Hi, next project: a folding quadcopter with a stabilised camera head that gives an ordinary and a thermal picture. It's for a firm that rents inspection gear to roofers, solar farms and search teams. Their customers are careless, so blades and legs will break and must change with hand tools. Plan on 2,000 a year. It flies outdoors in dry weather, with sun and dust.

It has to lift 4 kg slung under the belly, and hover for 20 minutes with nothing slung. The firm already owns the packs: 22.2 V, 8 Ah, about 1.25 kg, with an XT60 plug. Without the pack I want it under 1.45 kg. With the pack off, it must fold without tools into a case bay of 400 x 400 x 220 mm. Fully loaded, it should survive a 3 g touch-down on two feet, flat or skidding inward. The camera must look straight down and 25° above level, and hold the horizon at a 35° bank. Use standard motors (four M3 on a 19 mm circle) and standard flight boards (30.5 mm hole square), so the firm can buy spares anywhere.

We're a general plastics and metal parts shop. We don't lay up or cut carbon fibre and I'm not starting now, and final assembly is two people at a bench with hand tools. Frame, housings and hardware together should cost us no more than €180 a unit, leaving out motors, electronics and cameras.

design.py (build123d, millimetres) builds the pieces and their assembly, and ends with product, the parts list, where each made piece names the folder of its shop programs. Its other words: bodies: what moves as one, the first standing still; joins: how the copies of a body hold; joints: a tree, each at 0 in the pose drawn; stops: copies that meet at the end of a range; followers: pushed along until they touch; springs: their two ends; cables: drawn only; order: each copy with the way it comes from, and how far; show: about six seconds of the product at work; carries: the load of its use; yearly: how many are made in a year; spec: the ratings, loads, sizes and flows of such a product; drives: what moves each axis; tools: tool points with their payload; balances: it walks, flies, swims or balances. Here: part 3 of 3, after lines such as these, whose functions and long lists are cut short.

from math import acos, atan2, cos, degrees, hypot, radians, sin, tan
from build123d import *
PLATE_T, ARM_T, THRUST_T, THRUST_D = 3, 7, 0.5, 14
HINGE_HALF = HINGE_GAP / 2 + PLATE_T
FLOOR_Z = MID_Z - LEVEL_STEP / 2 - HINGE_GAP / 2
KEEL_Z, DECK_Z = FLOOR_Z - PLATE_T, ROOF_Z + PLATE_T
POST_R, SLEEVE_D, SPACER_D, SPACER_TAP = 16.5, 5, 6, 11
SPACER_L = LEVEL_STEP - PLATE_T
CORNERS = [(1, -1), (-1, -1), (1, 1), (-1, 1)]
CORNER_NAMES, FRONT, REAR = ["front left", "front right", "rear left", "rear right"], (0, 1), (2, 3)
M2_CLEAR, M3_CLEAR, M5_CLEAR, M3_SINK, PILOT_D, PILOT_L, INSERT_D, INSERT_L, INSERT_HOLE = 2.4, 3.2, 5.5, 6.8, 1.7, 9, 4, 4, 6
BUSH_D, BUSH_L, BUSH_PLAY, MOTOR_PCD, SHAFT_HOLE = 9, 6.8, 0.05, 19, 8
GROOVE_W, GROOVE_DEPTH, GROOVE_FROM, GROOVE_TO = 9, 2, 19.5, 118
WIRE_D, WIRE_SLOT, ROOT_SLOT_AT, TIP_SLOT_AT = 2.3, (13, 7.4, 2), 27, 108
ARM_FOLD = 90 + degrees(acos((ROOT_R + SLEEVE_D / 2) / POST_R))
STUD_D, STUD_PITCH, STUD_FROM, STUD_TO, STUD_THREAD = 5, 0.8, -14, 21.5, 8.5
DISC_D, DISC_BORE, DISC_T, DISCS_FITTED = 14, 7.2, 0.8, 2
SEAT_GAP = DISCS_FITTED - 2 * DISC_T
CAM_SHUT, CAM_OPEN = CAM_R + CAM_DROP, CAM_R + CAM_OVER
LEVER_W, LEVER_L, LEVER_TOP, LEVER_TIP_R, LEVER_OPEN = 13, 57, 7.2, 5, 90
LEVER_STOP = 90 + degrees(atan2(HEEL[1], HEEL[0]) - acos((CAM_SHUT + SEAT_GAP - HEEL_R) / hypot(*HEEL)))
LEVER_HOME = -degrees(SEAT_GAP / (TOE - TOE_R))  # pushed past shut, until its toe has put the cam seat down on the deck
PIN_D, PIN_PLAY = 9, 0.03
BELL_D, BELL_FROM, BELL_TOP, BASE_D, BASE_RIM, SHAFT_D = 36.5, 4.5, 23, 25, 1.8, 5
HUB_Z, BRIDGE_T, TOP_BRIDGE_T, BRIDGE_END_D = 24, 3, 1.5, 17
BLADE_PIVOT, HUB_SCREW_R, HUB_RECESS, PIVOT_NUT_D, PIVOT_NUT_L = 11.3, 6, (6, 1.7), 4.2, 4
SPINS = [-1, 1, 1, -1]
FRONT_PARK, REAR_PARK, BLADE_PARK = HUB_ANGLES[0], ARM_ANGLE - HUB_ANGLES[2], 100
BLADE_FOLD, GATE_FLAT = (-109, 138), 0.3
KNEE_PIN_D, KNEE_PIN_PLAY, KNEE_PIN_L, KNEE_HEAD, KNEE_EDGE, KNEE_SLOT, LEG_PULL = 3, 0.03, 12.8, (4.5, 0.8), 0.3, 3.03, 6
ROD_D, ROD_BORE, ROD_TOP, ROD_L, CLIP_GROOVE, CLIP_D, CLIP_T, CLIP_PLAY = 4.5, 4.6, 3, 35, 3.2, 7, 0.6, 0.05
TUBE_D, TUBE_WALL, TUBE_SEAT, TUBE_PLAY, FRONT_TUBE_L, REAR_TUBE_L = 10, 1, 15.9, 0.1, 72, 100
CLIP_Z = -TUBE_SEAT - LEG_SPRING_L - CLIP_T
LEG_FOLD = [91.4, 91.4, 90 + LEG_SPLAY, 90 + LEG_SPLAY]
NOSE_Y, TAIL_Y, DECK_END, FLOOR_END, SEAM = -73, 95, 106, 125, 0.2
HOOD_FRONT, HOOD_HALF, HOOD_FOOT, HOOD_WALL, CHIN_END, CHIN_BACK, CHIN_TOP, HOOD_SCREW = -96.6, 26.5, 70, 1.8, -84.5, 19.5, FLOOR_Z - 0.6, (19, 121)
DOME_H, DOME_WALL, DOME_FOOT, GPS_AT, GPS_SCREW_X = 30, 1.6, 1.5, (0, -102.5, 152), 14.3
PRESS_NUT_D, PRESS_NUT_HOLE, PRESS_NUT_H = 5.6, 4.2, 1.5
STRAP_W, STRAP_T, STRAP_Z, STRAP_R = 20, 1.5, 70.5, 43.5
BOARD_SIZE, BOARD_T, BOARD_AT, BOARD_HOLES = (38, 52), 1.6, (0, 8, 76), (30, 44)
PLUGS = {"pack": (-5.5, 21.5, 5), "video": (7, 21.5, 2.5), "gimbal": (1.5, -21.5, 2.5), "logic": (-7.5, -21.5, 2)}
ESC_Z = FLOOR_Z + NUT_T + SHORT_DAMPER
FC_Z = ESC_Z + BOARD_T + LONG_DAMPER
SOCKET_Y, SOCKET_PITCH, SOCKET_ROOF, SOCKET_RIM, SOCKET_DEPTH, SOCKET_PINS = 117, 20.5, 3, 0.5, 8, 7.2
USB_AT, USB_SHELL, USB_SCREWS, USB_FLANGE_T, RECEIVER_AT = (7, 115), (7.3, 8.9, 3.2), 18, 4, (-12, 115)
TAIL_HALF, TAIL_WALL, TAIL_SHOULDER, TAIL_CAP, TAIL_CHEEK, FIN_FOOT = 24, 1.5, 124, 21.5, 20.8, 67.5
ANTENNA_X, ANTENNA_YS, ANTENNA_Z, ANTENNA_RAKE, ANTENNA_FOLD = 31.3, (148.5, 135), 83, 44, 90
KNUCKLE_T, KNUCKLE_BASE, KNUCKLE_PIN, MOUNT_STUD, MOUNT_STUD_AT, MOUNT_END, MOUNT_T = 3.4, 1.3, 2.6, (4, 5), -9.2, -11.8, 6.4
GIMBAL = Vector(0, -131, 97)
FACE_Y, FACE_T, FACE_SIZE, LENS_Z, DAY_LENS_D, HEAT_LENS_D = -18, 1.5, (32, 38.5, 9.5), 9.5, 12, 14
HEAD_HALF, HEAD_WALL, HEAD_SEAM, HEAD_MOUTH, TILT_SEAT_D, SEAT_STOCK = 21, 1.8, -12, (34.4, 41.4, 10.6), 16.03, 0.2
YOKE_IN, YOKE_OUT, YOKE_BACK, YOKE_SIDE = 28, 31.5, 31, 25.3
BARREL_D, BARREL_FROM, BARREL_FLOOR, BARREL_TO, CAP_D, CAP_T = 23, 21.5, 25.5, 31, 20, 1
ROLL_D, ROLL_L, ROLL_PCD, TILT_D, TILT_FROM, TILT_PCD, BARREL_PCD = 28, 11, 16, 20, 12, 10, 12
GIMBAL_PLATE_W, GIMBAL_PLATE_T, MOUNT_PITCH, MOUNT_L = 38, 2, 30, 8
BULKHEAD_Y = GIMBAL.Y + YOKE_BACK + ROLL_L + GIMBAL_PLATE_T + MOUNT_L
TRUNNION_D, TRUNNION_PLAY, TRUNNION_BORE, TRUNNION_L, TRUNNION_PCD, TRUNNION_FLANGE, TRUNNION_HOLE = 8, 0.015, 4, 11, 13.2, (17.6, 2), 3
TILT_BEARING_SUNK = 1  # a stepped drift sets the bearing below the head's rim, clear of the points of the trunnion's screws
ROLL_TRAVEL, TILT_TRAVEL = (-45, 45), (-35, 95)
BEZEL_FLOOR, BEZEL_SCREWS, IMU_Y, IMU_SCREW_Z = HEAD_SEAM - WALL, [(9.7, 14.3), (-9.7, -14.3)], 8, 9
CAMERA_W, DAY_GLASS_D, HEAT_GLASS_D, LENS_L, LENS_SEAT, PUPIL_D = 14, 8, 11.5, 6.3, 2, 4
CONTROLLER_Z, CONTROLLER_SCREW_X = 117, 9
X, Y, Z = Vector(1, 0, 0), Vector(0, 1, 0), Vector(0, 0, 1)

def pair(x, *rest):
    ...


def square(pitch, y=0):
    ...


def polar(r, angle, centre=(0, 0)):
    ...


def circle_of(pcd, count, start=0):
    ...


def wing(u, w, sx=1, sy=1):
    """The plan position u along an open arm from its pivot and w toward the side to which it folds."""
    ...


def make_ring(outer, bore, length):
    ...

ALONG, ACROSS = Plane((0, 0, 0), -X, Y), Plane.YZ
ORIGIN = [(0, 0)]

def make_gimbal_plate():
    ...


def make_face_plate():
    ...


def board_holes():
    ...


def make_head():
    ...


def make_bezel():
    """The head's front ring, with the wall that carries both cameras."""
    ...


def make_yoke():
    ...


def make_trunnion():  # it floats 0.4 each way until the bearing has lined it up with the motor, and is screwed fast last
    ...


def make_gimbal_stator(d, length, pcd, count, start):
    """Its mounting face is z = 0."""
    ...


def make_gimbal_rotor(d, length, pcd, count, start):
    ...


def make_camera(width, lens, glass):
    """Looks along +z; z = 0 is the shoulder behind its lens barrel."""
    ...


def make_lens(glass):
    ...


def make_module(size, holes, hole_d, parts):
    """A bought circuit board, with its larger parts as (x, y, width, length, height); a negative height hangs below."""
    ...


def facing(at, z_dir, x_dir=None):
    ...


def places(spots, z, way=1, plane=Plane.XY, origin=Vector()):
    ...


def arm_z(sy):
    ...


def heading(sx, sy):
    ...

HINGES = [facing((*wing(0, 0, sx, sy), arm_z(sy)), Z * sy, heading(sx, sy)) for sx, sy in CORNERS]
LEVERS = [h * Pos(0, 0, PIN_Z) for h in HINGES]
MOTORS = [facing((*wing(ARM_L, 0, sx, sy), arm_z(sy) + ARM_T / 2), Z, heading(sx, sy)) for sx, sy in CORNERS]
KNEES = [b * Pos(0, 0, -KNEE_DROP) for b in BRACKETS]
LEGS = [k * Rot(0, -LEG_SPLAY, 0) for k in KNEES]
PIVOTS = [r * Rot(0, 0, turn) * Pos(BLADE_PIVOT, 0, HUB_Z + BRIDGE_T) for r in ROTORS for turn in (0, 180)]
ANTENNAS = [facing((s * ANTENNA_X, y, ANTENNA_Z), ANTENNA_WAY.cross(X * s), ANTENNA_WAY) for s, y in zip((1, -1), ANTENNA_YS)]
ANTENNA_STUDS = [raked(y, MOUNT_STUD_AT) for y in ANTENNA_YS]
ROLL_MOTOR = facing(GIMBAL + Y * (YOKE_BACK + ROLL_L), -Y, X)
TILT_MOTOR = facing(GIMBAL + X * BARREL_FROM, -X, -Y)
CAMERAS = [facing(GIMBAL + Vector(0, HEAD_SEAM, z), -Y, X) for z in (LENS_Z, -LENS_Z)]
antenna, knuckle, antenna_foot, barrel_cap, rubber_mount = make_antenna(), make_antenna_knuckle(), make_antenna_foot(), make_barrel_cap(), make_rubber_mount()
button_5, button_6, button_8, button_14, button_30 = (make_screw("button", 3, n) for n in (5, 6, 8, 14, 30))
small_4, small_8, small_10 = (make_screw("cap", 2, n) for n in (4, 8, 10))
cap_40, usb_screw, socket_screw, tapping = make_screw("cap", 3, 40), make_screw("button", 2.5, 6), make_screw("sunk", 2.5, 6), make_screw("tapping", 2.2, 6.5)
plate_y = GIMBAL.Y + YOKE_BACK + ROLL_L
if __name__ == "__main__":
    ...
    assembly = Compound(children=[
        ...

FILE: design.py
        *[p * rubber_mount for p in places(square(MOUNT_PITCH, GIMBAL.Z), BULKHEAD_Y, -1, ALONG)],  # Rubber mount
        facing((0, plate_y, GIMBAL.Z), Y, X) * make_gimbal_plate(),  # Gimbal plate-1
        *[p * button_5 for p in places(square(MOUNT_PITCH, GIMBAL.Z), plate_y, -1, ALONG)],  # Mount screw
        ROLL_MOTOR * make_gimbal_stator(ROLL_D, ROLL_L, ROLL_PCD, 4, 45),  # Roll stator-1
        ROLL_MOTOR * make_gimbal_rotor(ROLL_D, ROLL_L, ROLL_PCD, 4, 45),  # Roll rotor-1
        Pos(GIMBAL) * make_yoke(),  # Yoke-1
        TILT_MOTOR * make_gimbal_stator(TILT_D, BARREL_FROM - TILT_FROM, BARREL_PCD, 4, 45),  # Tilt stator-1
        TILT_MOTOR * make_gimbal_rotor(TILT_D, BARREL_FROM - TILT_FROM, TILT_PCD, 3, 180),  # Tilt rotor-1
        Pos(GIMBAL) * make_head(),  # Head-1
        facing(GIMBAL - X * (HEAD_HALF - TILT_BEARING_SUNK), X) * make_ring(16, 10.7, 5),  # Tilt bearing outer-1
        facing(GIMBAL - X * (HEAD_HALF - TILT_BEARING_SUNK), X) * make_ring(10.6, 8, 5),  # Tilt bearing inner-1
        facing(GIMBAL - X * BARREL_FLOOR, X, Y) * make_trunnion(),  # Trunnion-1
        *[facing(GIMBAL + X * s * (BARREL_TO - CAP_T), X * s) * barrel_cap for s in (1, -1)],  # Barrel cap
        Pos(GIMBAL) * make_bezel(),  # Bezel-1
        CAMERAS[0] * make_camera(CAMERA_W, DAY_LENS_D, DAY_GLASS_D),  # Day camera-1
        CAMERAS[0] * Pos(0, 0, LENS_L - LENS_SEAT) * make_lens(DAY_GLASS_D),  # Day lens-1
        CAMERAS[1] * make_camera(CAMERA_W, HEAT_LENS_D, HEAT_GLASS_D),  # Thermal camera-1
        CAMERAS[1] * Pos(0, 0, LENS_L - LENS_SEAT) * make_lens(HEAT_GLASS_D),  # Thermal lens-1
        facing(GIMBAL + Y * (IMU_Y + BOARD_T), -Y, X) * make_module((14, 24), [(0, IMU_SCREW_Z), (0, -IMU_SCREW_Z)], M2_CLEAR, [(0, 0, 12, 8, 2)]),  # Head board-1
        facing(GIMBAL + Y * (FACE_Y + FACE_T), -Y, X) * make_face_plate(),  # Face plate-1
        *[p * small_4 for p in places(circle_of(ROLL_PCD, 4, 45), plate_y + GIMBAL_PLATE_T, 1, ALONG, Z * GIMBAL.Z) + places(circle_of(ROLL_PCD, 4, 45), YOKE_BACK - 2, -1, ALONG, GIMBAL)],  # Gimbal screw
        *[p * small_4 for p in places(circle_of(TILT_PCD, 3), TILT_FROM - 2, -1, ACROSS, GIMBAL)],  # Gimbal screw
        *[p * small_8 for p in places(circle_of(BARREL_PCD, 4, 45), BARREL_FLOOR, 1, ACROSS, GIMBAL)],  # Barrel screw
        *[p * tapping for p in places(board_holes(), BOARD_T, origin=Vector(BOARD_AT)) + places(pair(*HOOD_SCREW), NOSE_Y - SEAM, 1, ALONG) + places(pair(GPS_SCREW_X, GPS_AT[1]), GPS_AT[2], -1)],  # Tapping screw
        *[p * tapping for p in places(pair(CONTROLLER_SCREW_X, CONTROLLER_Z + 3), NOSE_Y + 2 + BOARD_T, 1, ALONG) + places([(0, IMU_SCREW_Z), (0, -IMU_SCREW_Z)], IMU_Y, -1, ALONG, GIMBAL)],  # Tapping screw
        *[p * tapping for p in places(BEZEL_SCREWS, BEZEL_FLOOR, -1, ALONG, GIMBAL)],  # Tapping screw
        *[p * tapping for p in places(circle_of(TRUNNION_PCD, 2, 90), -BARREL_FLOOR - TRUNNION_FLANGE[1], -1, ACROSS, GIMBAL)],  # Tapping screw
    ])


def copies(name, *numbers):
    return [f"{name}-{n}" for n in numbers]


def run_of(name, first, last):
    return copies(name, *range(first, last + 1))


def put(names, way=None, travel=40, **more):
    step = {"put": [names] if isinstance(names, str) else names, **more}
    return {**step, "from": tuple(way), "travel": travel} if way is not None else step


def made(name, material, finish):
    return {name: {"folder": name.lower().replace(" ", "_"), "material": material, "finish": finish}}


def tapped(d, pitch, spots, start, end):
    return [{"male": False, "d": d, "pitch": pitch, "from": [x, y, start], "to": [x, y, end]} for x, y in spots]


def arm_name(k):
    return f"{CORNER_NAMES[k].capitalize()} arm-1"


def tube_name(k):
    return ["Front leg tube-1", "Front leg tube-2", "Rear leg tube-1", "Rear leg tube-2"][k]


def blade_name(j):
    return (run_of("CW blade", 1, 2) + run_of("CCW blade", 1, 4) + run_of("CW blade", 3, 4))[j]


def motor_parts(k):
    return [f"Motor stator-{k + 1}", f"Motor winding-{k + 1}", *copies("Motor bearing", k + 1, k + 5), f"Motor bell-{k + 1}", f"Motor shaft-{k + 1}"]


def lead_guides(k):
    return [f"Lead guide-{REAR.index(k) + 1}"] if k in REAR else []


def corner_bodies(k):
    name, n = CORNER_NAMES[k], k + 1
    return {f"{name} arm": [arm_name(k), *(f"{piece}-{n}" for piece in ("Arm bush", "Wire cover", "Leg bracket", "Knee pin", "Knee clip")), *motor_parts(k)[:-2],
                            *run_of("Motor screw", 4 * k + 1, 4 * n), *lead_guides(k)],
            f"{name} lever": [f"Lever-{n}", f"Index pin-{n}"],
            f"{name} seat": [f"Cam seat-{n}"],
            f"{name} knee": [f"Knee rod-{n}", f"Rod clip-{n}", f"Leg spring-{n}"],
            f"{name} leg": [f"Leg socket-{n}", tube_name(k)],
            f"{name} rotor": [*(f"{piece}-{n}" for piece in ("Motor bell", "Motor shaft", "Lower bridge", "Upper bridge")),
                              *(f"{piece}-{j}" for piece in ("Hub screw", "Blade bush", "Wave washer", "Pivot nut", "Blade screw") for j in (2 * n - 1, 2 * n))],
            f"{name} blade a": [blade_name(2 * k)],
            f"{name} blade b": [blade_name(2 * k + 1)]}


def hinge(name, on, moves, at, axis, **more):
    return {"name": name, "type": "hinge", "on": on, "moves": moves, "at": tuple(at), "axis": tuple(axis), **more}


def slide(name, on, moves, at, axis, **more):
    return {**hinge(name, on, moves, at, axis, **more), "type": "slide"}


def corner_joints(k):
    name, n, (sx, sy) = CORNER_NAMES[k], k + 1, CORNERS[k]
    across = Z.cross(heading(sx, sy))
    rear = CORNER_NAMES[k % 2 + 2]
    first = {f"{rear} latch": LEVER_OPEN, f"{rear} rotor": REAR_PARK, f"{rear} leg pull": LEG_PULL, f"{rear} leg": LEG_FOLD[2]}
    if sy < 0:
        first |= {f"{rear} fold": ARM_FOLD, f"{name} latch": LEVER_OPEN, f"{name} rotor": FRONT_PARK, f"{name} blade a": BLADE_PARK}
    return [hinge(f"{name} fold", "frame", f"{name} arm", HINGES[k].position, Z * -sx * sy, range=[0, ARM_FOLD], after=first, holds_by=[f"Thrust washer-{n}", arm_name(k)]),
            hinge(f"{name} latch", "frame", f"{name} lever", LEVERS[k].position, across * -sy, range=[LEVER_HOME, LEVER_STOP], holds_by=[f"Cam seat-{n}", f"Lever-{n}"]),
            slide(f"{name} seat", "frame", f"{name} seat", HINGES[k].position, Z * sy, range=[-SEAT_GAP, CAM_SHUT - CAM_OPEN]),
            hinge(f"{name} leg", f"{name} arm", f"{name} knee", KNEES[k].position, across, range=[0, LEG_FOLD[k]], after={f"{name} leg pull": LEG_PULL}, lifted=True,
                  holds_by=[f"Leg socket-{n}", f"Leg bracket-{n}"]),
            slide(f"{name} leg pull", f"{name} knee", f"{name} leg", KNEES[k].position, -Plane(LEGS[k]).z_dir, range=[0, LEG_PULL], lifted=True),
            hinge(f"{name} rotor", f"{name} arm", f"{name} rotor", MOTORS[k].position, Z * SPINS[k]),
            *(hinge(f"{name} blade {side}", f"{name} rotor", f"{name} blade {side}", PIVOTS[j].position, Z * SPINS[k], range=BLADE_FOLD, holds_by=[f"Wave washer-{j + 1}", blade_name(j)])
              for side, j in zip("ab", (2 * k, 2 * k + 1)))]


def corner_stops(k):
    name, n = CORNER_NAMES[k], k + 1
    return [*({"joint": f"{name} fold", "at": at, "between": [arm_name(k), f"Stop sleeve-{n}"]} for at in (0, ARM_FOLD)),
            *({"joint": f"{name} latch", "at": at, "between": [f"Lever-{n}", f"Cam seat-{n}"]} for at in (LEVER_HOME, LEVER_STOP)),
            {"joint": f"{name} leg", "at": 0, "between": [f"Leg socket-{n}", f"Leg bracket-{n}"]},
            {"joint": f"{name} leg", "at": LEG_FOLD[k], "between": [tube_name(k), f"Lever-{n}"] if k in FRONT else [f"Leg socket-{n}", f"Leg bracket-{n}"]},
            *({"joint": f"{name} leg pull", "at": at, "between": [f"Leg socket-{n}", f"Knee pin-{n}"]} for at in (0, LEG_PULL)),
            *({"joint": f"{name} blade {side}", "at": at, "between": [blade_name(j), f"{piece}-{n}"]}
              for side, j in zip("ab", (2 * k, 2 * k + 1)) for at, piece in zip(BLADE_FOLD, ("Lower bridge", "Motor shaft")))]


def corner_springs(k):
    name, n, on = CORNER_NAMES[k], k + 1, lambda place, z: tuple((place * Pos(0, 0, z)).position)
    return [{"copy": f"Disc springs-{n}", "from": ["frame", on(HINGES[k], HINGE_HALF)], "to": [f"{name} seat", on(HINGES[k], HINGE_HALF + DISCS_FITTED)]},
            {"copy": f"Leg spring-{n}", "from": [f"{name} knee", on(LEGS[k], CLIP_Z + CLIP_T)], "to": [f"{name} leg", on(LEGS[k], -TUBE_SEAT)]}]


def arm_steps(k):
    name, n, (sx, sy) = CORNER_NAMES[k], k + 1, CORNERS[k]
    across, leg = Z.cross(heading(sx, sy)), Plane(LEGS[k])
    return [{"group": f"{name} arm", "steps": [
        put(arm_name(k)), put(f"Arm bush-{n}", Z * -sy), put(motor_parts(k), Z),
        put(f"Leg bracket-{n}", -Z), put(run_of("Motor screw", 4 * k + 1, 4 * n), -Z), put(f"Leg socket-{n}", -leg.z_dir),
        {"group": f"{name} rod", "steps": [put(f"Knee rod-{n}"), put(f"Rod clip-{n}", -leg.x_dir, 10), put(f"Leg spring-{n}", leg.z_dir)]},
        put(f"@{name} rod", -leg.z_dir, 50), put(f"Knee pin-{n}", across * -sx), put(f"Knee clip-{n}", path=[list(leg.z_dir * -4), list(across * sx * 20)]),
        put([f"Wire cover-{n}", *lead_guides(k)], Z * -sy), put(tube_name(k), -leg.z_dir)]},
        put(f"@{name} arm", Z * sy, 160)]


def hinge_steps(a, b):
    """Two hinges are stacked on their plate, each on its pivot sleeve; the deck follows."""
    way = Z * CORNERS[a][1]
    return [put(copies("Pivot sleeve", a + 1, b + 1), way), put(copies("Stop sleeve", a + 1, b + 1), way), put(copies("Thrust washer", a + 5, b + 5), way),
            *arm_steps(a), *arm_steps(b), put(copies("Thrust washer", a + 1, b + 1), way)]


def latch_steps(k):
    """The shut lever holds the stud while its nut is drawn up, until a 0.4 feeler just passes under the cam seat."""
    name, n, sy = CORNER_NAMES[k], k + 1, CORNERS[k][1]
    return [put(f"Disc springs-{n}", Z * sy), put(f"Cam seat-{n}", Z * sy),
            {"group": f"{name} latch", "steps": [put(f"Lever-{n}"), put(f"Index pin-{n}", Z * -sy), put(f"Cross pin-{n}", Plane(LEVERS[k]).y_dir), put(f"Stud-{n}", Z * -sy)]},
            put(f"@{name} latch", Z * sy, 60), put(f"Stud nut-{n}", Z * -sy, 12)]


def propeller_steps(k):
    """Blades are weighed and paired within 0.005 g, and each propeller is balanced before it goes on its motor."""
    name, n, two = CORNER_NAMES[k], k + 1, lambda piece: copies(piece, 2 * k + 1, 2 * k + 2)
    return [{"group": f"{name} propeller", "steps": [
        put(f"Lower bridge-{n}"), put(two("Blade bush"), Z), put([blade_name(2 * k), blade_name(2 * k + 1)], Z), put(two("Wave washer"), Z),
        {"group": f"{name} bridge", "steps": [put(f"Upper bridge-{n}"), put(two("Pivot nut"), -Z)]}, put(f"@{name} bridge", Z), put(two("Blade screw"), -Z)]},
        put(f"@{name} propeller", Z), put(two("Hub screw"), Z)]


def antenna_parts(n):
    return [f"{piece}-{n}" for piece in ("Antenna", "Antenna knuckle", "Antenna foot")]


def all_of(joint, value, corners=range(4)):
    return {f"{CORNER_NAMES[k]} {joint}": value for k in corners}


def cable(d, colour, *runs):
    """Each run is a body's name followed by the points of the cable that it carries."""
    return {"d": d, "finish": f"{colour} rubber", "through": [[run[0], [round(v, 2) for v in point]] for run in runs for point in run[1:]]}


def cores(d, colours, apart, *runs):
    """A lead of several wires side by side."""
    shift = lambda k: apart * (d + 0.05) * (k - (len(colours) - 1) / 2)
    return [cable(d, colour, *((run[0], *(Vector(p) + shift(k) for p in run[1:])) for run in runs)) for k, colour in enumerate(colours)]


def power_wire(plug, colour, *way):
    """The red or the black wire from one of the regulator board's plugs."""
    x, y, pitch = PLUGS[plug]
    pin = Vector(BOARD_AT) + Vector(x + (-pitch if colour == "red" else pitch) / 2, y, BOARD_T)
    return cable(1.1, colour, ("frame", pin, pin + Z * 6, *way))


def power_pair(plug, *way):
    """A plug's two wires side by side."""
    return [power_wire(plug, colour, *(Vector(p) + X * s * 0.6 for p in way)) for s, colour in ((-1, "red"), (1, "black"))]


def phase_wires(k):
    """Three wires side by side, from the motor along the arm's groove and past the hinge on the side to which it folds."""
    (sx, sy), z = CORNERS[k], arm_z(CORNERS[k][1])
    on = lambda u, w, h: Vector(*wing(u, w, sx, sy), z + h)
    lying = sy * (GROOVE_DEPTH - (WIRE_D + 0.1 + ARM_T) / 2)
    motor = [on(u, 0, (ARM_T + WIRE_D + 0.2) / 2) for u in (131, 127, 122)]
    covered = [on(u, 0, lying) for u in (101, 97, 80, 55, 40, 37, 34)]
    if sy < 0:
        arm = [*motor, on(117, 0, 4.7), on(108, 0, 3.1), *covered, on(30.2, 0, 1.8), on(27.3, 0, -1), on(25.6, 1.2, -5), on(22.5, 6.5, -8.4), on(14, 11.8, -9.5)]
        frame = [on(4, 12.4, -9.5), on(-20, 11, -9.5), Vector(sx * 14.5, -35.5, 92.2), Vector(sx * 8.4, -34.5, 96.2), Vector(sx * 8.3, -32, 102), Vector(sx * 8.3, -27, 105.6), Vector(sx * 8.3, -21, ESC_Z + 2.8)]
    else:
        arm = [*motor, on(116, 0, 5.2), on(111.5, 0, 3.9), on(108, 0, 0.9), on(105, 0, -1.8), *covered, on(30, 0, lying), on(27, 0, -3.3), on(24, 0, -5.25), on(21, 0, -7.35), on(18.5, 0, -9.05), on(16.3, 0, -10.1), on(12.6, 2, -10.8), on(9, 6.8, -11)]
        frame = [on(-14, 11.8, -10.4), on(-23, 10.6, -9.7), Vector(sx * 20, 35, 120.4), Vector(sx * 13, 30.5, 116), Vector(sx * 10, 26, 109), Vector(sx * 9.2, 20.5, ESC_Z + 2.8)]
    line = arm + frame
    sides = [Z.cross(b - a).normalized() for a, b in zip(line[:1] + line[:-1], line[1:] + line[-1:])]
    wires = [[p + side * (WIRE_D + 0.05) * i for p, side in zip(line, sides)] for i in (-1, 0, 1)]
    return [cable(WIRE_D, "#303032", (f"{CORNER_NAMES[k]} arm", *w[:len(arm)]), ("frame", *w[len(arm):])) for w in wires]


def yoke_way(s, r):
    """From the roll shaft along the yoke's groove, at radius r, to the tilt motor on the left or round into the trunnion on the right."""
    groove = [Vector(*polar(r, 90 - s * a)) for a in (14, 27, 40)]
    lane = r - 29
    ends = [(22.3, 14), (22.4, 6), (22.2, 1), (BARREL_FROM, 0)] if s > 0 else [(22.5 + lane, 16), (22.6 + lane, 12), (24.4, 9.6 + lane), (27.6, 9.5 + lane), (28.9 + lane, 6.5), (28.8 + lane, 2.4), (27, lane), (BARREL_FROM, lane)]
    return [GIMBAL + p for p in (*groove, *(Vector(s * x, y) for x, y in ends))]


def gimbal_lead(s, *head):
    """From the controller through the roll shaft to the barrel on side s."""
    return cores(0.5, ["#303032"] * 4, Z, ("frame", (s * 2, -68, 109), (s * 1.5, -70.5, 104.5), (s, -79, 102), (s, -86, GIMBAL.Z)),
                 ("yoke", (s, -97, GIMBAL.Z), (s * 2.4, -101.3, GIMBAL.Z), *yoke_way(s, 29.3)), *head)


CARBON, GREY, BLACK, STEEL = "#363638 plastic", "#353537 plastic", "#141415 plastic", "stainless steel"
ANODISED = "#3c3c3e anodised"
MOTOR = "3110 brushless outer-rotor motor 1000 rpm/V, 22.2 V 30 A (55 A peak), with 18 AWG silicone leads"
ANTENNA = "folding blade antenna 2.4 / 5.8 GHz with 90 degree torque hinge, hollow M4 stud and coaxial lead"
XT60 = "XT60E-M male panel connector, 60 A (120 A peak), for a 22.2 V pack"
ROLL_UNIT, TILT_UNIT = "2204 hollow-shaft gimbal motor with magnetic encoder, 12 V 0.8 A", "1504 hollow-shaft gimbal motor with magnetic encoder, 12 V 0.6 A"
DAY_UNIT, HEAT_UNIT = "5 MP camera module with M12 lens, 5 V 0.2 A", "256 x 192 thermal camera core with germanium lens, 5 V 0.15 A"

product = {
    "name": "Folding camera quadcopter",
    "yearly": 2000,
    "pieces": {
        **{k: v for name in ("Top deck", "Lower deck", "Hinge plate", "Rear hinge plate", "Gimbal plate", "Face plate", "Front leg tube", "Rear leg tube")
           for k, v in made(name, "phenolic laminate", CARBON).items()},
        **{k: v for name in ("Front left arm", "Front right arm", "Rear left arm", "Rear right arm") for k, v in made(name, "FR4", CARBON).items()},
        **{k: v for name in ("Left wall", "Right wall", "Hood", "Hood back", "Dome", "Tail", "Bay", "Bay floor", "Wire cover") for k, v in made(name, "ASA", GREY).items()},
        **made("Lead guide", "TPU", GREY), **made("Cable liner", "TPU", BLACK), **made("Yoke", "PA6-GF30", BLACK),
        **{k: v for name in ("Head", "Bezel") for k, v in made(name, "ASA", BLACK).items()},
        **{k: v for name in ("Lever", "Lower bridge", "Leg socket") for k, v in made(name, "aluminium 7075-T6", ANODISED).items()},
        **{k: v for name in ("Pivot sleeve", "Blade bush") for k, v in made(name, "stainless steel 303", STEEL).items()},
        **{k: v for name in ("CW blade", "CCW blade") for k, v in made(name, "PA6-GF30", "#1c1c1d plastic").items()},
        **made("Front pad", "rubber", "#0e0e10 rubber"), **made("Rear pad", "rubber", "#0e0e10 rubber"),
        **made("Cam seat", "stainless steel 420", "blackened steel"), **made("Stop sleeve", "stainless steel 303", "blackened steel"), **made("Arm bush", "phosphor bronze", "bronze"),
        **{k: v for name in ("Index pin", "Knee pin", "Knee rod") for k, v in made(name, "stainless steel 420", STEEL).items()},
        **made("Leg bracket", "aluminium A380", "#3c3c3e paint"),
        **made("Upper bridge", "aluminium 6061-T6", ANODISED), **made("Trunnion", "aluminium 6061-T6", "aluminium"),
        **made("Barrel cap", "aluminium 5052-H32", "#58585a anodised"), **made("Regulator board", "FR4", "green plastic"),
        "Cross pin": {"folder": "cross_pin", "material": "stainless steel 303", "finish": STEEL, "threads": [{"male": False, "d": STUD_D, "pitch": STUD_PITCH, "from": [-PIN_D / 2, 0, 0], "to": [PIN_D / 2, 0, 0]}]},
        "Stud": {"folder": "stud", "material": "stainless steel 303", "finish": STEEL,
                 "threads": [{"male": True, "d": STUD_D, "pitch": STUD_PITCH, "from": [0, 0, z], "to": [0, 0, z + STUD_THREAD]} for z in (STUD_FROM, STUD_TO - STUD_THREAD)]},
        "Motor stator": {"bought": MOTOR, "finish": BLACK, "material": "steel", "grams": 27, "threads": tapped(3, 0.5, circle_of(MOTOR_PCD, 4), 0, BELL_FROM)},
        "Motor winding": {"bought": MOTOR, "finish": "#4a2a16 paint", "material": "copper", "grams": 17},
        "Motor bearing": {"bought": MOTOR, "finish": "steel", "material": "steel", "grams": 2},
        "Motor bell": {"bought": MOTOR, "finish": BLACK, "material": "steel", "grams": 27, "threads": tapped(3, 0.5, circle_of(2 * HUB_SCREW_R, 2, 90), 19.3, HUB_Z)},
        "Motor shaft": {"bought": MOTOR, "finish": STEEL, "material": "steel", "grams": 5},
        "Roll stator": {"bought": ROLL_UNIT, "finish": BLACK, "material": "steel", "grams": 14, "threads": tapped(2, 0.4, circle_of(ROLL_PCD, 4, 45), 0, 4.5)},
        "Roll rotor": {"bought": ROLL_UNIT, "finish": BLACK, "material": "steel", "grams": 10, "threads": tapped(2, 0.4, circle_of(ROLL_PCD, 4, 45), ROLL_L - 3.2, ROLL_L)},
        "Tilt stator": {"bought": TILT_UNIT, "finish": BLACK, "material": "steel", "grams": 7, "threads": tapped(2, 0.4, circle_of(BARREL_PCD, 4, 45), 0, 4.5)},
        "Tilt rotor": {"bought": TILT_UNIT, "finish": BLACK, "material": "steel", "grams": 5, "threads": tapped(2, 0.4, circle_of(TILT_PCD, 3, 180), BARREL_FROM - TILT_FROM - 3.2, BARREL_FROM - TILT_FROM)},
        "Tilt bearing outer": {"bought": "BEARING 688"}, "Tilt bearing inner": {"bought": "BEARING 688"},
        "Day camera": {"bought": DAY_UNIT, "finish": "aluminium", "material": "aluminium", "grams": 5},
        "Day lens": {"bought": DAY_UNIT, "finish": "#4a4c52 plastic", "material": "glass", "grams": 0.2},
        "Thermal camera": {"bought": HEAT_UNIT, "finish": "aluminium", "material": "aluminium", "grams": 5},
        "Thermal lens": {"bought": HEAT_UNIT, "finish": "#3a3a40 plastic", "material": "glass", "grams": 0.9},
        "Head board": {"bought": "dual-camera interface board with picture switch, composite video output and inertial sensor, 12 V 0.2 A", "finish": "green plastic", "material": "FR4", "grams": 2},
        "Gimbal controller": {"bought": "two-axis brushless gimbal controller board, 12 V 1.5 A", "finish": "green plastic", "material": "FR4", "grams": 4},
        "Speed controller": {"bought": "four-channel brushless speed controller board, 6S 4 x 60 A, with current sensor, 30.5 mm holes", "finish": BLACK, "material": "FR4", "grams": 20},
        "Flight controller": {"bought": "flight controller board with gyroscope, barometer, video overlay and USB header, 5 V 0.3 A, 30.5 mm holes", "finish": BLACK, "material": "FR4", "grams": 9},
        "USB socket": {"bought": "USB-C panel socket with tapped flange and lead, 5 V", "finish": BLACK, "material": "PA6", "grams": 2, "threads": tapped(2.5, 0.45, pair(USB_SCREWS / 2, 0), 0, USB_FLANGE_T)},
        "Video transmitter": {"bought": "5.8 GHz analogue video transmitter board with heat sink, 12 V 0.5 A", "finish": "aluminium", "material": "aluminium", "grams": 10},
        "Receiver": {"bought": "2.4 GHz control receiver board, 5 V 0.1 A", "finish": "green plastic", "material": "FR4", "grams": 1.5},
        "Satellite module": {"bought": "satellite positioning board with compass and patch antenna, 5 V 0.05 A", "finish": "#b9a58a plastic", "material": "FR4", "grams": 11},
        "Main fuse": {"bought": "MIDI bolt fuse 150 A 32 V, with M5 screws, cable eyes and insulating sleeve", "finish": BLACK, "material": "copper", "grams": 12},
        "Capacitor": {"bought": "low-ESR electrolytic capacitor 1000 uF 35 V", "finish": "#1c2c5a plastic", "material": "aluminium", "grams": 4},
        "Battery socket": {"bought": XT60, "finish": "#d89a10 plastic", "material": "PA6", "grams": 3, "threads": tapped(2.5, 0.45, pair(SOCKET_PITCH / 2, 0), -SOCKET_ROOF - 3.5, -SOCKET_ROOF)},
        "Socket pin": {"bought": XT60, "finish": "brass", "material": "brass", "grams": 1},
        "Antenna": {"bought": ANTENNA, "finish": BLACK, "material": "ABS", "grams": 8},
        "Antenna knuckle": {"bought": ANTENNA, "finish": STEEL, "material": "zinc", "grams": 3},
        "Antenna foot": {"bought": ANTENNA, "finish": BLACK, "material": "aluminium", "grams": 2,
                         "threads": [{"male": True, "d": MOUNT_STUD[0], "pitch": 0.7, "from": [MOUNT_STUD_AT, TAIL_HALF - ANTENNA_X, 0], "to": [MOUNT_STUD_AT, TAIL_HALF - ANTENNA_X - MOUNT_STUD[1], 0]}]},
        "Cargo strap": {"bought": "hook-and-loop webbing strap 20 x 300", "finish": "black fabric", "material": "fabric", "grams": 6},
        "Rubber mount": {"bought": "rubber vibration mount M3, 7 x 8, male and female", "finish": "black rubber", "material": "rubber", "grams": 1,
                         "threads": [{"male": True, "d": 3, "pitch": 0.5, "from": [0, 0, 0], "to": [0, 0, -4.5]}, *tapped(3, 0.5, ORIGIN, MOUNT_L - 4, MOUNT_L)]},
        "Short damper": {"bought": "silicone board damper M3, 6 x 3", "finish": "grey rubber", "material": "silicone", "grams": 0.1},
        "Long damper": {"bought": "silicone board damper M3, 6 x 8", "finish": "grey rubber", "material": "silicone", "grams": 0.2},
        "Video spacer": {"bought": "nylon spacer M2, 4 x 3", "finish": BLACK, "material": "PA6", "grams": 0.03},
        "Thrust washer": {"bought": "nylon thrust washer 7.2 x 14 x 0.5", "finish": BLACK, "material": "PA6", "grams": 0.08},
        "Wave washer": {"bought": "light wave spring washer 5.3 x 10 x 0.15, 1.1 high when free, 20 N/mm", "finish": STEEL, "material": "spring steel", "grams": 0.07},
        "Spacer": {"bought": "round aluminium standoff M3, 6 x 25, tapped at both ends", "finish": "aluminium", "material": "aluminium", "grams": 1.5,
                   "threads": tapped(3, 0.5, ORIGIN, 0, SPACER_TAP) + tapped(3, 0.5, ORIGIN, SPACER_L - SPACER_TAP, SPACER_L)},
        "Cup washer": {"bought": "aluminium countersunk washer M3, 9.5 x 2.2", "finish": "aluminium", "material": "aluminium", "grams": 0.3},
        "Leg spring": {"bought": "compression spring 0.6 x 6.5, 7 active coils, 19 long when free, 0.8 N/mm", "finish": STEEL, "material": "stainless steel 304", "grams": 0.4},
        "Pivot nut": {"bought": "STANDOFF M3x4", "finish": "blackened steel"},
        "Disc springs": {"bought": "two disc springs DIN 2093 A14 (14 x 7.2 x 0.8) in series, 2.2 high when free, 1800 N/mm", "finish": "blackened steel", "material": "spring steel", "grams": 1.4},
        "Press nut": {"bought": "broaching press nut M3 with knurled shank, for a 4.2 hole in laminate", "finish": STEEL, "material": "stainless steel 303", "grams": 0.3,
                      "threads": tapped(3, 0.5, ORIGIN, -PRESS_NUT_H, PRESS_NUT_H)},
        "Insert": {"bought": "INSERT M3x4"},
        **{name: {"bought": size, "finish": STEEL} for name, size in {
            "Post screw": "ISO10642 M3x25", "Blade screw": "ISO10642 M3x12", "Motor screw": "ISO7380 M3x14", "Stack nut": "ISO4032 M3", "Rod clip": "DIN6799 3.2", "Knee clip": "DIN6799 1.9"}.items()},
        **{name: {"bought": size, "finish": "blackened steel"} for name, size in {
            "Spacer screw": "ISO10642 M3x12", "Deck screw": "ISO10642 M3x8", "Hub screw": "ISO7380 M3x6", "Cover screw": "ISO7380 M3x8", "Stack screw": "ISO7380 M3x30",
            "Mount screw": "ISO7380 M3x5", "USB screw": "ISO7380 M2.5x6", "Bay screw": "ISO4762 M3x40", "Gimbal screw": "ISO4762 M2x4", "Barrel screw": "ISO4762 M2x8",
            "Video screw": "ISO4762 M2x10", "Tapping screw": "TAPPING 2.2x6.5", "Stud nut": "ISO7040 M5", "Stack locknut": "ISO10511 M3",
            "Socket screw": "ISO10642 M2.5x6", "Video nut": "ISO4032 M2", "Antenna nut": "ISO4035 M4"}.items()},
    },
    "bodies": {
        "frame": ["Lower deck-1"],
        **{name: members for k in range(4) for name, members in corner_bodies(k).items()},
        "left antenna": ["Antenna-1"], "right antenna": ["Antenna-2"],
        "yoke": ["Yoke-1", "Roll rotor-1", "Tilt stator-1", "Trunnion-1", "Tilt bearing inner-1", *run_of("Barrel cap", 1, 2), *run_of("Gimbal screw", 5, 8), *run_of("Barrel screw", 1, 4), *copies("Tapping screw", 15, 16)],
        "head": ["Head-1", "Tilt rotor-1", "Tilt bearing outer-1", "Bezel-1", "Day camera-1", "Day lens-1", "Thermal camera-1", "Thermal lens-1", "Head board-1", "Face plate-1", *run_of("Gimbal screw", 9, 11), *run_of("Tapping screw", 11, 14)],
    },

    "joins": [
        *([f"Pivot nut-{j + 1}", f"Upper bridge-{j // 2 + 1}", "press"] for j in range(8)),
        *([f"{piece}-{k + 1}", arm_name(k), "glue"] for piece in ("Arm bush", "Wire cover") for k in range(4)),
        *([guide, arm_name(k), "glue"] for k in REAR for guide in lead_guides(k)),
        *([f"Index pin-{n}", f"Lever-{n}", "press"] for n in range(1, 5)),
        *([tube_name(k), f"Leg socket-{k + 1}", "glue"] for k in range(4)),
        *([f"Insert-{n}", "Hood-1" if n in (3, 4) else "Hood back-1" if n <= 10 else "Tail-1", "press"] for n in range(1, 15)),
        *([f"Press nut-{n}", "Lower deck-1", "press"] for n in range(1, 5)),
        *([f"Cable liner-{n}", "Lower deck-1", "glue"] for n in (1, 2)),
        ["Front pad-1", "Top deck-1", "glue"], ["Rear pad-1", "Top deck-1", "glue"], ["Capacitor-1", "Lower deck-1", "glue"],
        ["Day camera-1", "Bezel-1", "glue"], ["Thermal camera-1", "Bezel-1", "glue"], ["Tilt bearing outer-1", "Head-1", "glue"],
        # Adhesive tape, so that they can be prised off for service
        ["Barrel cap-1", "Yoke-1", "glue"], ["Barrel cap-2", "Yoke-1", "glue"], ["Face plate-1", "Bezel-1", "glue"], ["Receiver-1", "Lower deck-1", "glue"], ["Main fuse-1", "Left wall-1", "glue"],
        ["Cargo strap-1", "Bay-1", "tie"],
    ],
    "joints": [
        *(joint for k in range(4) for joint in corner_joints(k)),
        hinge("gimbal roll", "frame", "yoke", GIMBAL, Y, range=ROLL_TRAVEL),
        hinge("gimbal tilt", "yoke", "head", GIMBAL, X, range=TILT_TRAVEL),
        *(hinge(f"{side} antenna", "frame", f"{side} antenna", ANTENNAS[n - 1].position, -Plane(ANTENNAS[n - 1]).z_dir, range=[0, ANTENNA_FOLD], holds_by=[f"Antenna knuckle-{n}", f"Antenna-{n}"])
          for n, side in enumerate(("left", "right"), 1)),
    ],
    "stops": [
        *(stop for k in range(4) for stop in corner_stops(k)),
        *({"joint": "gimbal roll", "at": at, "between": ["Yoke-1", "Hood-1"]} for at in ROLL_TRAVEL),
        *({"joint": "gimbal tilt", "at": at, "between": ["Head-1", "Yoke-1"]} for at in TILT_TRAVEL),
        *({"joint": f"{side} antenna", "at": at, "between": [f"Antenna-{n}", f"Antenna knuckle-{n}"]} for n, side in enumerate(("left", "right"), 1) for at in (0, ANTENNA_FOLD)),
    ],
    "followers": [{"joint": f"{name} seat", "between": [f"Cam seat-{n}", f"Lever-{n}"], "toward": 1} for n, name in enumerate(CORNER_NAMES, 1)],
    "springs": [spring for k in range(4) for spring in corner_springs(k)],
    # All six motors drive directly. A rotor motor gives 0.0095 N m an ampere and 1000 rpm a volt.
    # With flight pack and payload, 6.6 kg, each rotor hovers at about 12,400 rpm on 0.25 N m. Its peak torque, 33 N of lift, is for steering:
    # all four together are held to 120 A, which lifts 91 N.
    "drives": [
        *({"joint": f"{name} rotor", "by": [f"Motor stator-{k + 1}", f"Motor bell-{k + 1}"], "rated": 0.28, "peak": 0.52, "speed": 133200, "brake": False} for k, name in enumerate(CORNER_NAMES)),
        {"joint": "gimbal roll", "by": ["Roll stator-1", "Roll rotor-1"], "rated": 0.03, "peak": 0.05, "speed": 180, "brake": False},
        {"joint": "gimbal tilt", "by": ["Tilt stator-1", "Tilt rotor-1"], "rated": 0.014, "peak": 0.022, "speed": 180, "brake": False},
    ],
    "tools": [{"on": "Bay-1", "at": [0, 0, STRAP_Z], "payload_kg": 4}],
    "carries": [{"on": ["Bay-1"], "newtons": 40}],  # the load hangs in the strap, which bears on the bay's walls
    "balances": True,
    # Rails
    #   22.2 V: the flight pack (in use on the pads, strapped round the lower deck) through the XT60 plug and 10 AWG leads to the speed controller. The flight controller reads
    #     that board's current sensor and holds the sum to 120 A. Hovering draws 17 A without payload, 60 A (the plug's lasting rating) with 3.3 kg,
    #     and 70 A with 4 kg, which empties the pack in under six minutes.
    #     A 150 A fuse in the red lead guards the main line; the regulator board has its own, 3 A, behind J1 (XT30). Pulling the pack's plug cuts every drive.
    #   12 V, 2.2 A: regulator board J2 to the video transmitter, J3 to the gimbal controller (JST XH).
    #   5 V, 0.5 A: regulator board J4 (JST PH) to the flight controller, which feeds receiver and satellite module.
    # Loads
    #   Rotor motors: one 60 A channel of the speed controller each; the three 18 AWG leads run along the arm and are soldered to its pads.
    #   Head board: 12 V and the inertial sensor's bus from the gimbal controller, through roll shaft, yoke and trunnion. It feeds both cameras.
    #   Video: both cameras to the head board, which switches them; its micro-coaxial lead goes the same way back, past the gimbal controller,
    # to the flight controller's overlay.
    #   Flight controller: serial leads to gimbal controller, receiver and satellite module; USB lead to the socket under the tail.
    #   Antennas: one coaxial lead to the video transmitter, one to the receiver.
    "cables": [
        *(wire for k in range(4) for wire in phase_wires(k)),
        cable(3.6, "black", ("frame", (-3.6, SOCKET_Y, DECK_Z - 13), (-3.6, 112, 117), (-3.6, 102, 115), (-3.6, 50, 115), (-3.6, 38, 113), (-3.6, 30, 108.5), (-3.6, 25, ESC_Z + 3))),
        # The red lead, from the plug to the main fuse and on to the speed controller
        cable(3.6, "red", ("frame", (3.6, SOCKET_Y, DECK_Z - 13), (3.6, 112, 117), (4.5, 104, 115.5), (8.5, 96, 116), (12.6, 90, 116.3), (14, 86, 116.3))),
        cable(3.6, "red", ("frame", (14, 43, 116.3), (13.2, 40, 115.2), (9, 36, 112.2), (5, 31, 109), (3.6, 25, ESC_Z + 3))),
        *(cable(0.8, colour, ("frame", (x, 42, 104.3), (x, 34, 104.3), (x, 27, ESC_Z + 0.8))) for x, colour in ((2.5, "red"), (-2.5, "black"))),
        cable(1.2, "grey", ("frame", (15.5, 0, ESC_Z + 4.6), (15.5, 0, FC_Z - 3))),
        power_wire("pack", "red", (-6.2, 29.5, 95), (-4.5, 31, 98.5), (0, 30.5, 101), (2.5, 26, ESC_Z)),
        power_wire("pack", "black", (-4.8, 29.5, 95), (-3.6, 27.5, 99.5), (-2.5, 26, ESC_Z)),
        *power_pair("video", (7.5, 29.5, 91), (8, 30, 99), (9.5, 35, 101.5), (11, 44, 102), (11, 60, 105), (10.5, 69, 107), (10.5, 76, 105.6)),
        *power_pair("gimbal", (1.5, -17, 90), (1.4, -22, 91.5), (1.4, -29, 92), (1.4, -34.5, 96), (1.4, -38, 101.5), (1, -44, 106), (0, -53, 111.5), (0, -66.4, 111.5)),
        *power_pair("logic", (-3, -17, 88.5), (-1.4, -22, 90), (-1.4, -29, 91), (-2, -33, 97), (-2.5, -28.5, 103), (-3, -26.5, 109), (-4.5, -25, 114.5), (-5.5, -18, FC_Z + 3)),
        cable(1.4, "grey", ("frame", (7.5, -18, FC_Z + 3), (7, -30, 116), (6, -55, 112), (6, -66.4, 111.5))),
        *cores(0.7, ["red", "black", "white", "yellow"], X, ("frame", (3.5, -18, FC_Z + 3), (2, -32, 119), (0, -62, 129.5), (0, -84, 130.5), (0, -92.5, 134.5), (0, -95, 142), (0, -95, GPS_AT[2] - 3))),
        cable(1.4, "grey", ("frame", (7.5, 18, FC_Z + 3), (7.5, 28, 119), (7, 50, 118), (6.5, 62, 114.8), (7.5, 71, 110.8), (10.5, 78, 105.6))),
        *cores(0.7, ["red", "black", "white", "yellow"], X, ("frame", (-7.5, 17.5, FC_Z + 3), (-7.5, 28, 119), (-9, 50, 118), (-9, 90, 112), (-9.5, 102, 105), (-12, 107.5, FLOOR_Z + BOARD_T))),
        *(cable(1.2, "black", ("frame", (s * (TAIL_HALF - MOUNT_STUD[1]), *stud), *below, (s * 1.2, 123, 91), (s * 1.2, 123, 100), *above)) for s, stud, below, above in (
            (1, ANTENNA_STUDS[0], [(12, 140, 74), (3, 133, 71.5), (1, 125, 77)], [(4, 120.5, 106), (9.5, 100, 107), (10.5, 89, 107), (10.5, 82, 105.6)]),
            (-1, ANTENNA_STUDS[1], [(-12, 126.5, 77), (-4, 123.5, 82)], [(-5, 122, 103.5), (-10, 120.5, 103), (-12, 119, FLOOR_Z + 3.1)]))),
        *cores(0.5, ["#303032"] * 4, X, ("frame", (-6, -68, 109.5), (-5.5, -70.5, 104.5), (-4, -79, 103), (-1, -85, 100.5), (0, -89, 100.3))),
        *gimbal_lead(1),
        *gimbal_lead(-1, ("head", GIMBAL + Vector(-14, 0, 0), GIMBAL + Vector(-10, 3, 0), GIMBAL + Vector(-6, IMU_Y - 1, 0))),
        cable(0.6, "yellow", ("head", GIMBAL + Vector(-5, IMU_Y - 2, 0), GIMBAL + Vector(-9.5, 2.4, 0), GIMBAL + Vector(-14, -0.7, 0)), ("yoke", *yoke_way(-1, 28.7)[::-1], (-1.6, -101.6, GIMBAL.Z), (0, -97, GIMBAL.Z)),
              ("frame", (0, -86, GIMBAL.Z), (0, -79, 101), (1, -68, 105), (4, -64, 109.4), (8, -57, 111.5), (11, -30, 119), (13, -9, 121), (14, 0, FC_Z + 4.6))),
        cable(1.6, "black", ("frame", (-14, 0, FC_Z + 4.6), (-13, 3, 122.5), (-7, 11, 124.5), (-1, 22, 122.5), (0, 34, 117.5), (0, 48, 113), (0, 80, 112), (2, 104, 111.5), (6, 113, 109), (*USB_AT, KEEL_Z + USB_SHELL[0] + 1))),
        *(cable(0.6, "orange", ("head", GIMBAL + Vector(0, -1, z), GIMBAL + Vector(0, 2.5, z * 0.6), GIMBAL + Vector(0, IMU_Y - 2, z * 0.3))) for z in (LENS_Z, -LENS_Z)),
    ],
    "order": [
        # The front hinges are built upside down, and the frame is turned over once their latches are in
        put("Hinge plate-1"), *hinge_steps(*FRONT),
        {"group": "floor", "steps": [
            put("Lower deck-1"), put(run_of("Press nut", 1, 4), Z), put(copies("Cable liner", 1, 2), Z), put(run_of("Stack screw", 1, 4), -Z), put(run_of("Stack nut", 1, 4), Z),
            put(run_of("Video screw", 1, 4), -Z), put(run_of("Video spacer", 1, 4), Z), put("Video transmitter-1", Z), put(run_of("Video nut", 1, 4), Z), put("Capacitor-1", Z),
            put("USB socket-1", Z), put(copies("USB screw", 1, 2), -Z), put("Receiver-1", Z), put(copies("Spacer", 3, 4), Z), put(copies("Spacer screw", 3, 4), -Z)]},
        put("@floor", -Z, 60), put(copies("Cup washer", 1, 2), -Z), put(copies("Spacer", 1, 2), Z), put(copies("Post screw", 1, 2), -Z), *latch_steps(0), *latch_steps(1),
        put(run_of("Short damper", 1, 4), Z), put("Speed controller-1", Z),
        {"group": "head", "steps": [
            put("Head-1"), put(["Tilt stator-1", "Tilt rotor-1"], X), put(run_of("Gimbal screw", 9, 11), -X), put(["Tilt bearing outer-1", "Tilt bearing inner-1"], -X),
            put("Head board-1", -Y), put(copies("Tapping screw", 11, 12), -Y),
            {"group": "cameras", "steps": [put("Bezel-1"), put(["Day camera-1", "Day lens-1"], Y), put(["Thermal camera-1", "Thermal lens-1"], Y)]},
            put("@cameras", -Y), put(copies("Tapping screw", 13, 14), -Y), put("Face plate-1", -Y)]},
        {"group": "nose", "steps": [
            put("Hood back-1"), put(copies("Insert", 1, 2), Z), put(copies("Insert", 5, 6), -Z), put(run_of("Insert", 7, 10), -Y), put(run_of("Rubber mount", 1, 4), -Y),
            {"group": "roll drive", "steps": [put("Gimbal plate-1"), put(["Roll stator-1", "Roll rotor-1"], -Y), put(run_of("Gimbal screw", 1, 4), Y)]},
            put("@roll drive", -Y), put(run_of("Mount screw", 1, 4), -Y),
            {"group": "hood", "steps": [put("Hood-1"), put(copies("Insert", 3, 4), Z)]}, put("@hood", -Y), put(copies("Tapping screw", 5, 6), Y), put("Yoke-1", -Y, 70), put(run_of("Gimbal screw", 5, 8), -Y, 70),
            put("@head", -Y, 70), put(run_of("Barrel screw", 1, 4), X), put("Trunnion-1", -X), put(copies("Tapping screw", 15, 16), -X), put("Barrel cap-1", X), put("Barrel cap-2", -X),
            put("Gimbal controller-1", Y), put(copies("Tapping screw", 9, 10), Y)]},
        put("@nose", -Y, 90), put(copies("Deck screw", 5, 6), -Z),
        {"group": "tail", "steps": [
            put("Tail-1"), put(copies("Insert", 11, 12), Z), put(copies("Insert", 13, 14), -Z), put(["Battery socket-1", *copies("Socket pin", 1, 2)], -Z, 80), put(copies("Socket screw", 1, 2), Z)]},
        put("@tail", Z, 80), put(copies("Deck screw", 7, 8), -Z), put(antenna_parts(1), X), put("Antenna nut-1", -X, 10), put(antenna_parts(2), -X), put("Antenna nut-2", X, 10),
        put("Right wall-1", Z, 60), {"group": "left side", "steps": [put("Left wall-1"), put("Main fuse-1", -X)]}, put("@left side", Z, 60), put("Rear hinge plate-1", Z), *hinge_steps(*REAR),
        # Every lead is soldered to the speed controller while its pads lie open from above
        put(run_of("Long damper", 1, 4), Z), put("Flight controller-1", Z), put(run_of("Short damper", 5, 8), Z), put(run_of("Stack locknut", 1, 4), Z),
        put("Top deck-1", Z, 60), put(copies("Cup washer", 3, 4), Z), put(copies("Post screw", 3, 4) + copies("Spacer screw", 1, 2) + run_of("Deck screw", 1, 4), Z), *latch_steps(2), *latch_steps(3),
        {"group": "dome", "steps": [put("Dome-1"), put("Satellite module-1", -Z), put(copies("Tapping screw", 7, 8), -Z)]},
        put("@dome", Z), put(copies("Cover screw", 1, 2), Z), put(["Front pad-1", "Rear pad-1"], Z),
        {"group": "tray", "steps": [put("Bay floor-1"), put("Regulator board-1", Z), put(run_of("Tapping screw", 1, 4), Z)]},
        {"group": "bay", "steps": [put("Bay-1"), put("@tray", -Z), put("Cargo strap-1", in_place="threaded")]},
        put("@bay", -Z, 60), put(run_of("Bay screw", 1, 4), -Z, 50), *(step for k in range(4) for step in propeller_steps(k)),
    ],
    "show": [
        {"move": {**all_of("rotor", 720), "gimbal tilt": -25}, "seconds": 1},
        {"move": {**all_of("rotor", 1800), "gimbal tilt": 45, "gimbal roll": 30}, "seconds": 1.1, "steady": True},
        {"move": {**all_of("rotor", 2880), "gimbal tilt": 90, "gimbal roll": -30}, "seconds": 1.1, "steady": True},
        {"move": {**all_of("rotor", 3600 + FRONT_PARK, FRONT), **all_of("rotor", 3600 + REAR_PARK, REAR), "gimbal tilt": 0, "gimbal roll": 0}, "seconds": 1},
        {"move": all_of("leg pull", LEG_PULL), "seconds": 0.3},
        {"move": {"left antenna": ANTENNA_FOLD, "right antenna": ANTENNA_FOLD, **all_of("latch", LEVER_OPEN), **all_of("leg", 90), **all_of("leg", LEG_FOLD[2], REAR)}, "seconds": 0.7},
        {"move": {**all_of("fold", ARM_FOLD, REAR), **all_of("blade a", BLADE_PARK, FRONT)}, "seconds": 0.8},
        {"move": all_of("fold", ARM_FOLD, FRONT), "seconds": 0.8},
    ],
    "spec": {"grams": 1320, "volts": 22.2, "mates": [["Lower deck-1", "holes 30.5"], ["Front left arm-1", "PCD 19"]],
             # A touch-down at 3 g on two legs, skidding in the direction in which the leg folds
             "loads": [{"on": "Rear leg tube-1", "newtons": 107, "way": tuple((2 * Z - heading(*CORNERS[2])).normalized()), "at": tuple((LEGS[2] * Pos(0, 0, -TUBE_SEAT - REAR_TUBE_L)).position)}]},
}
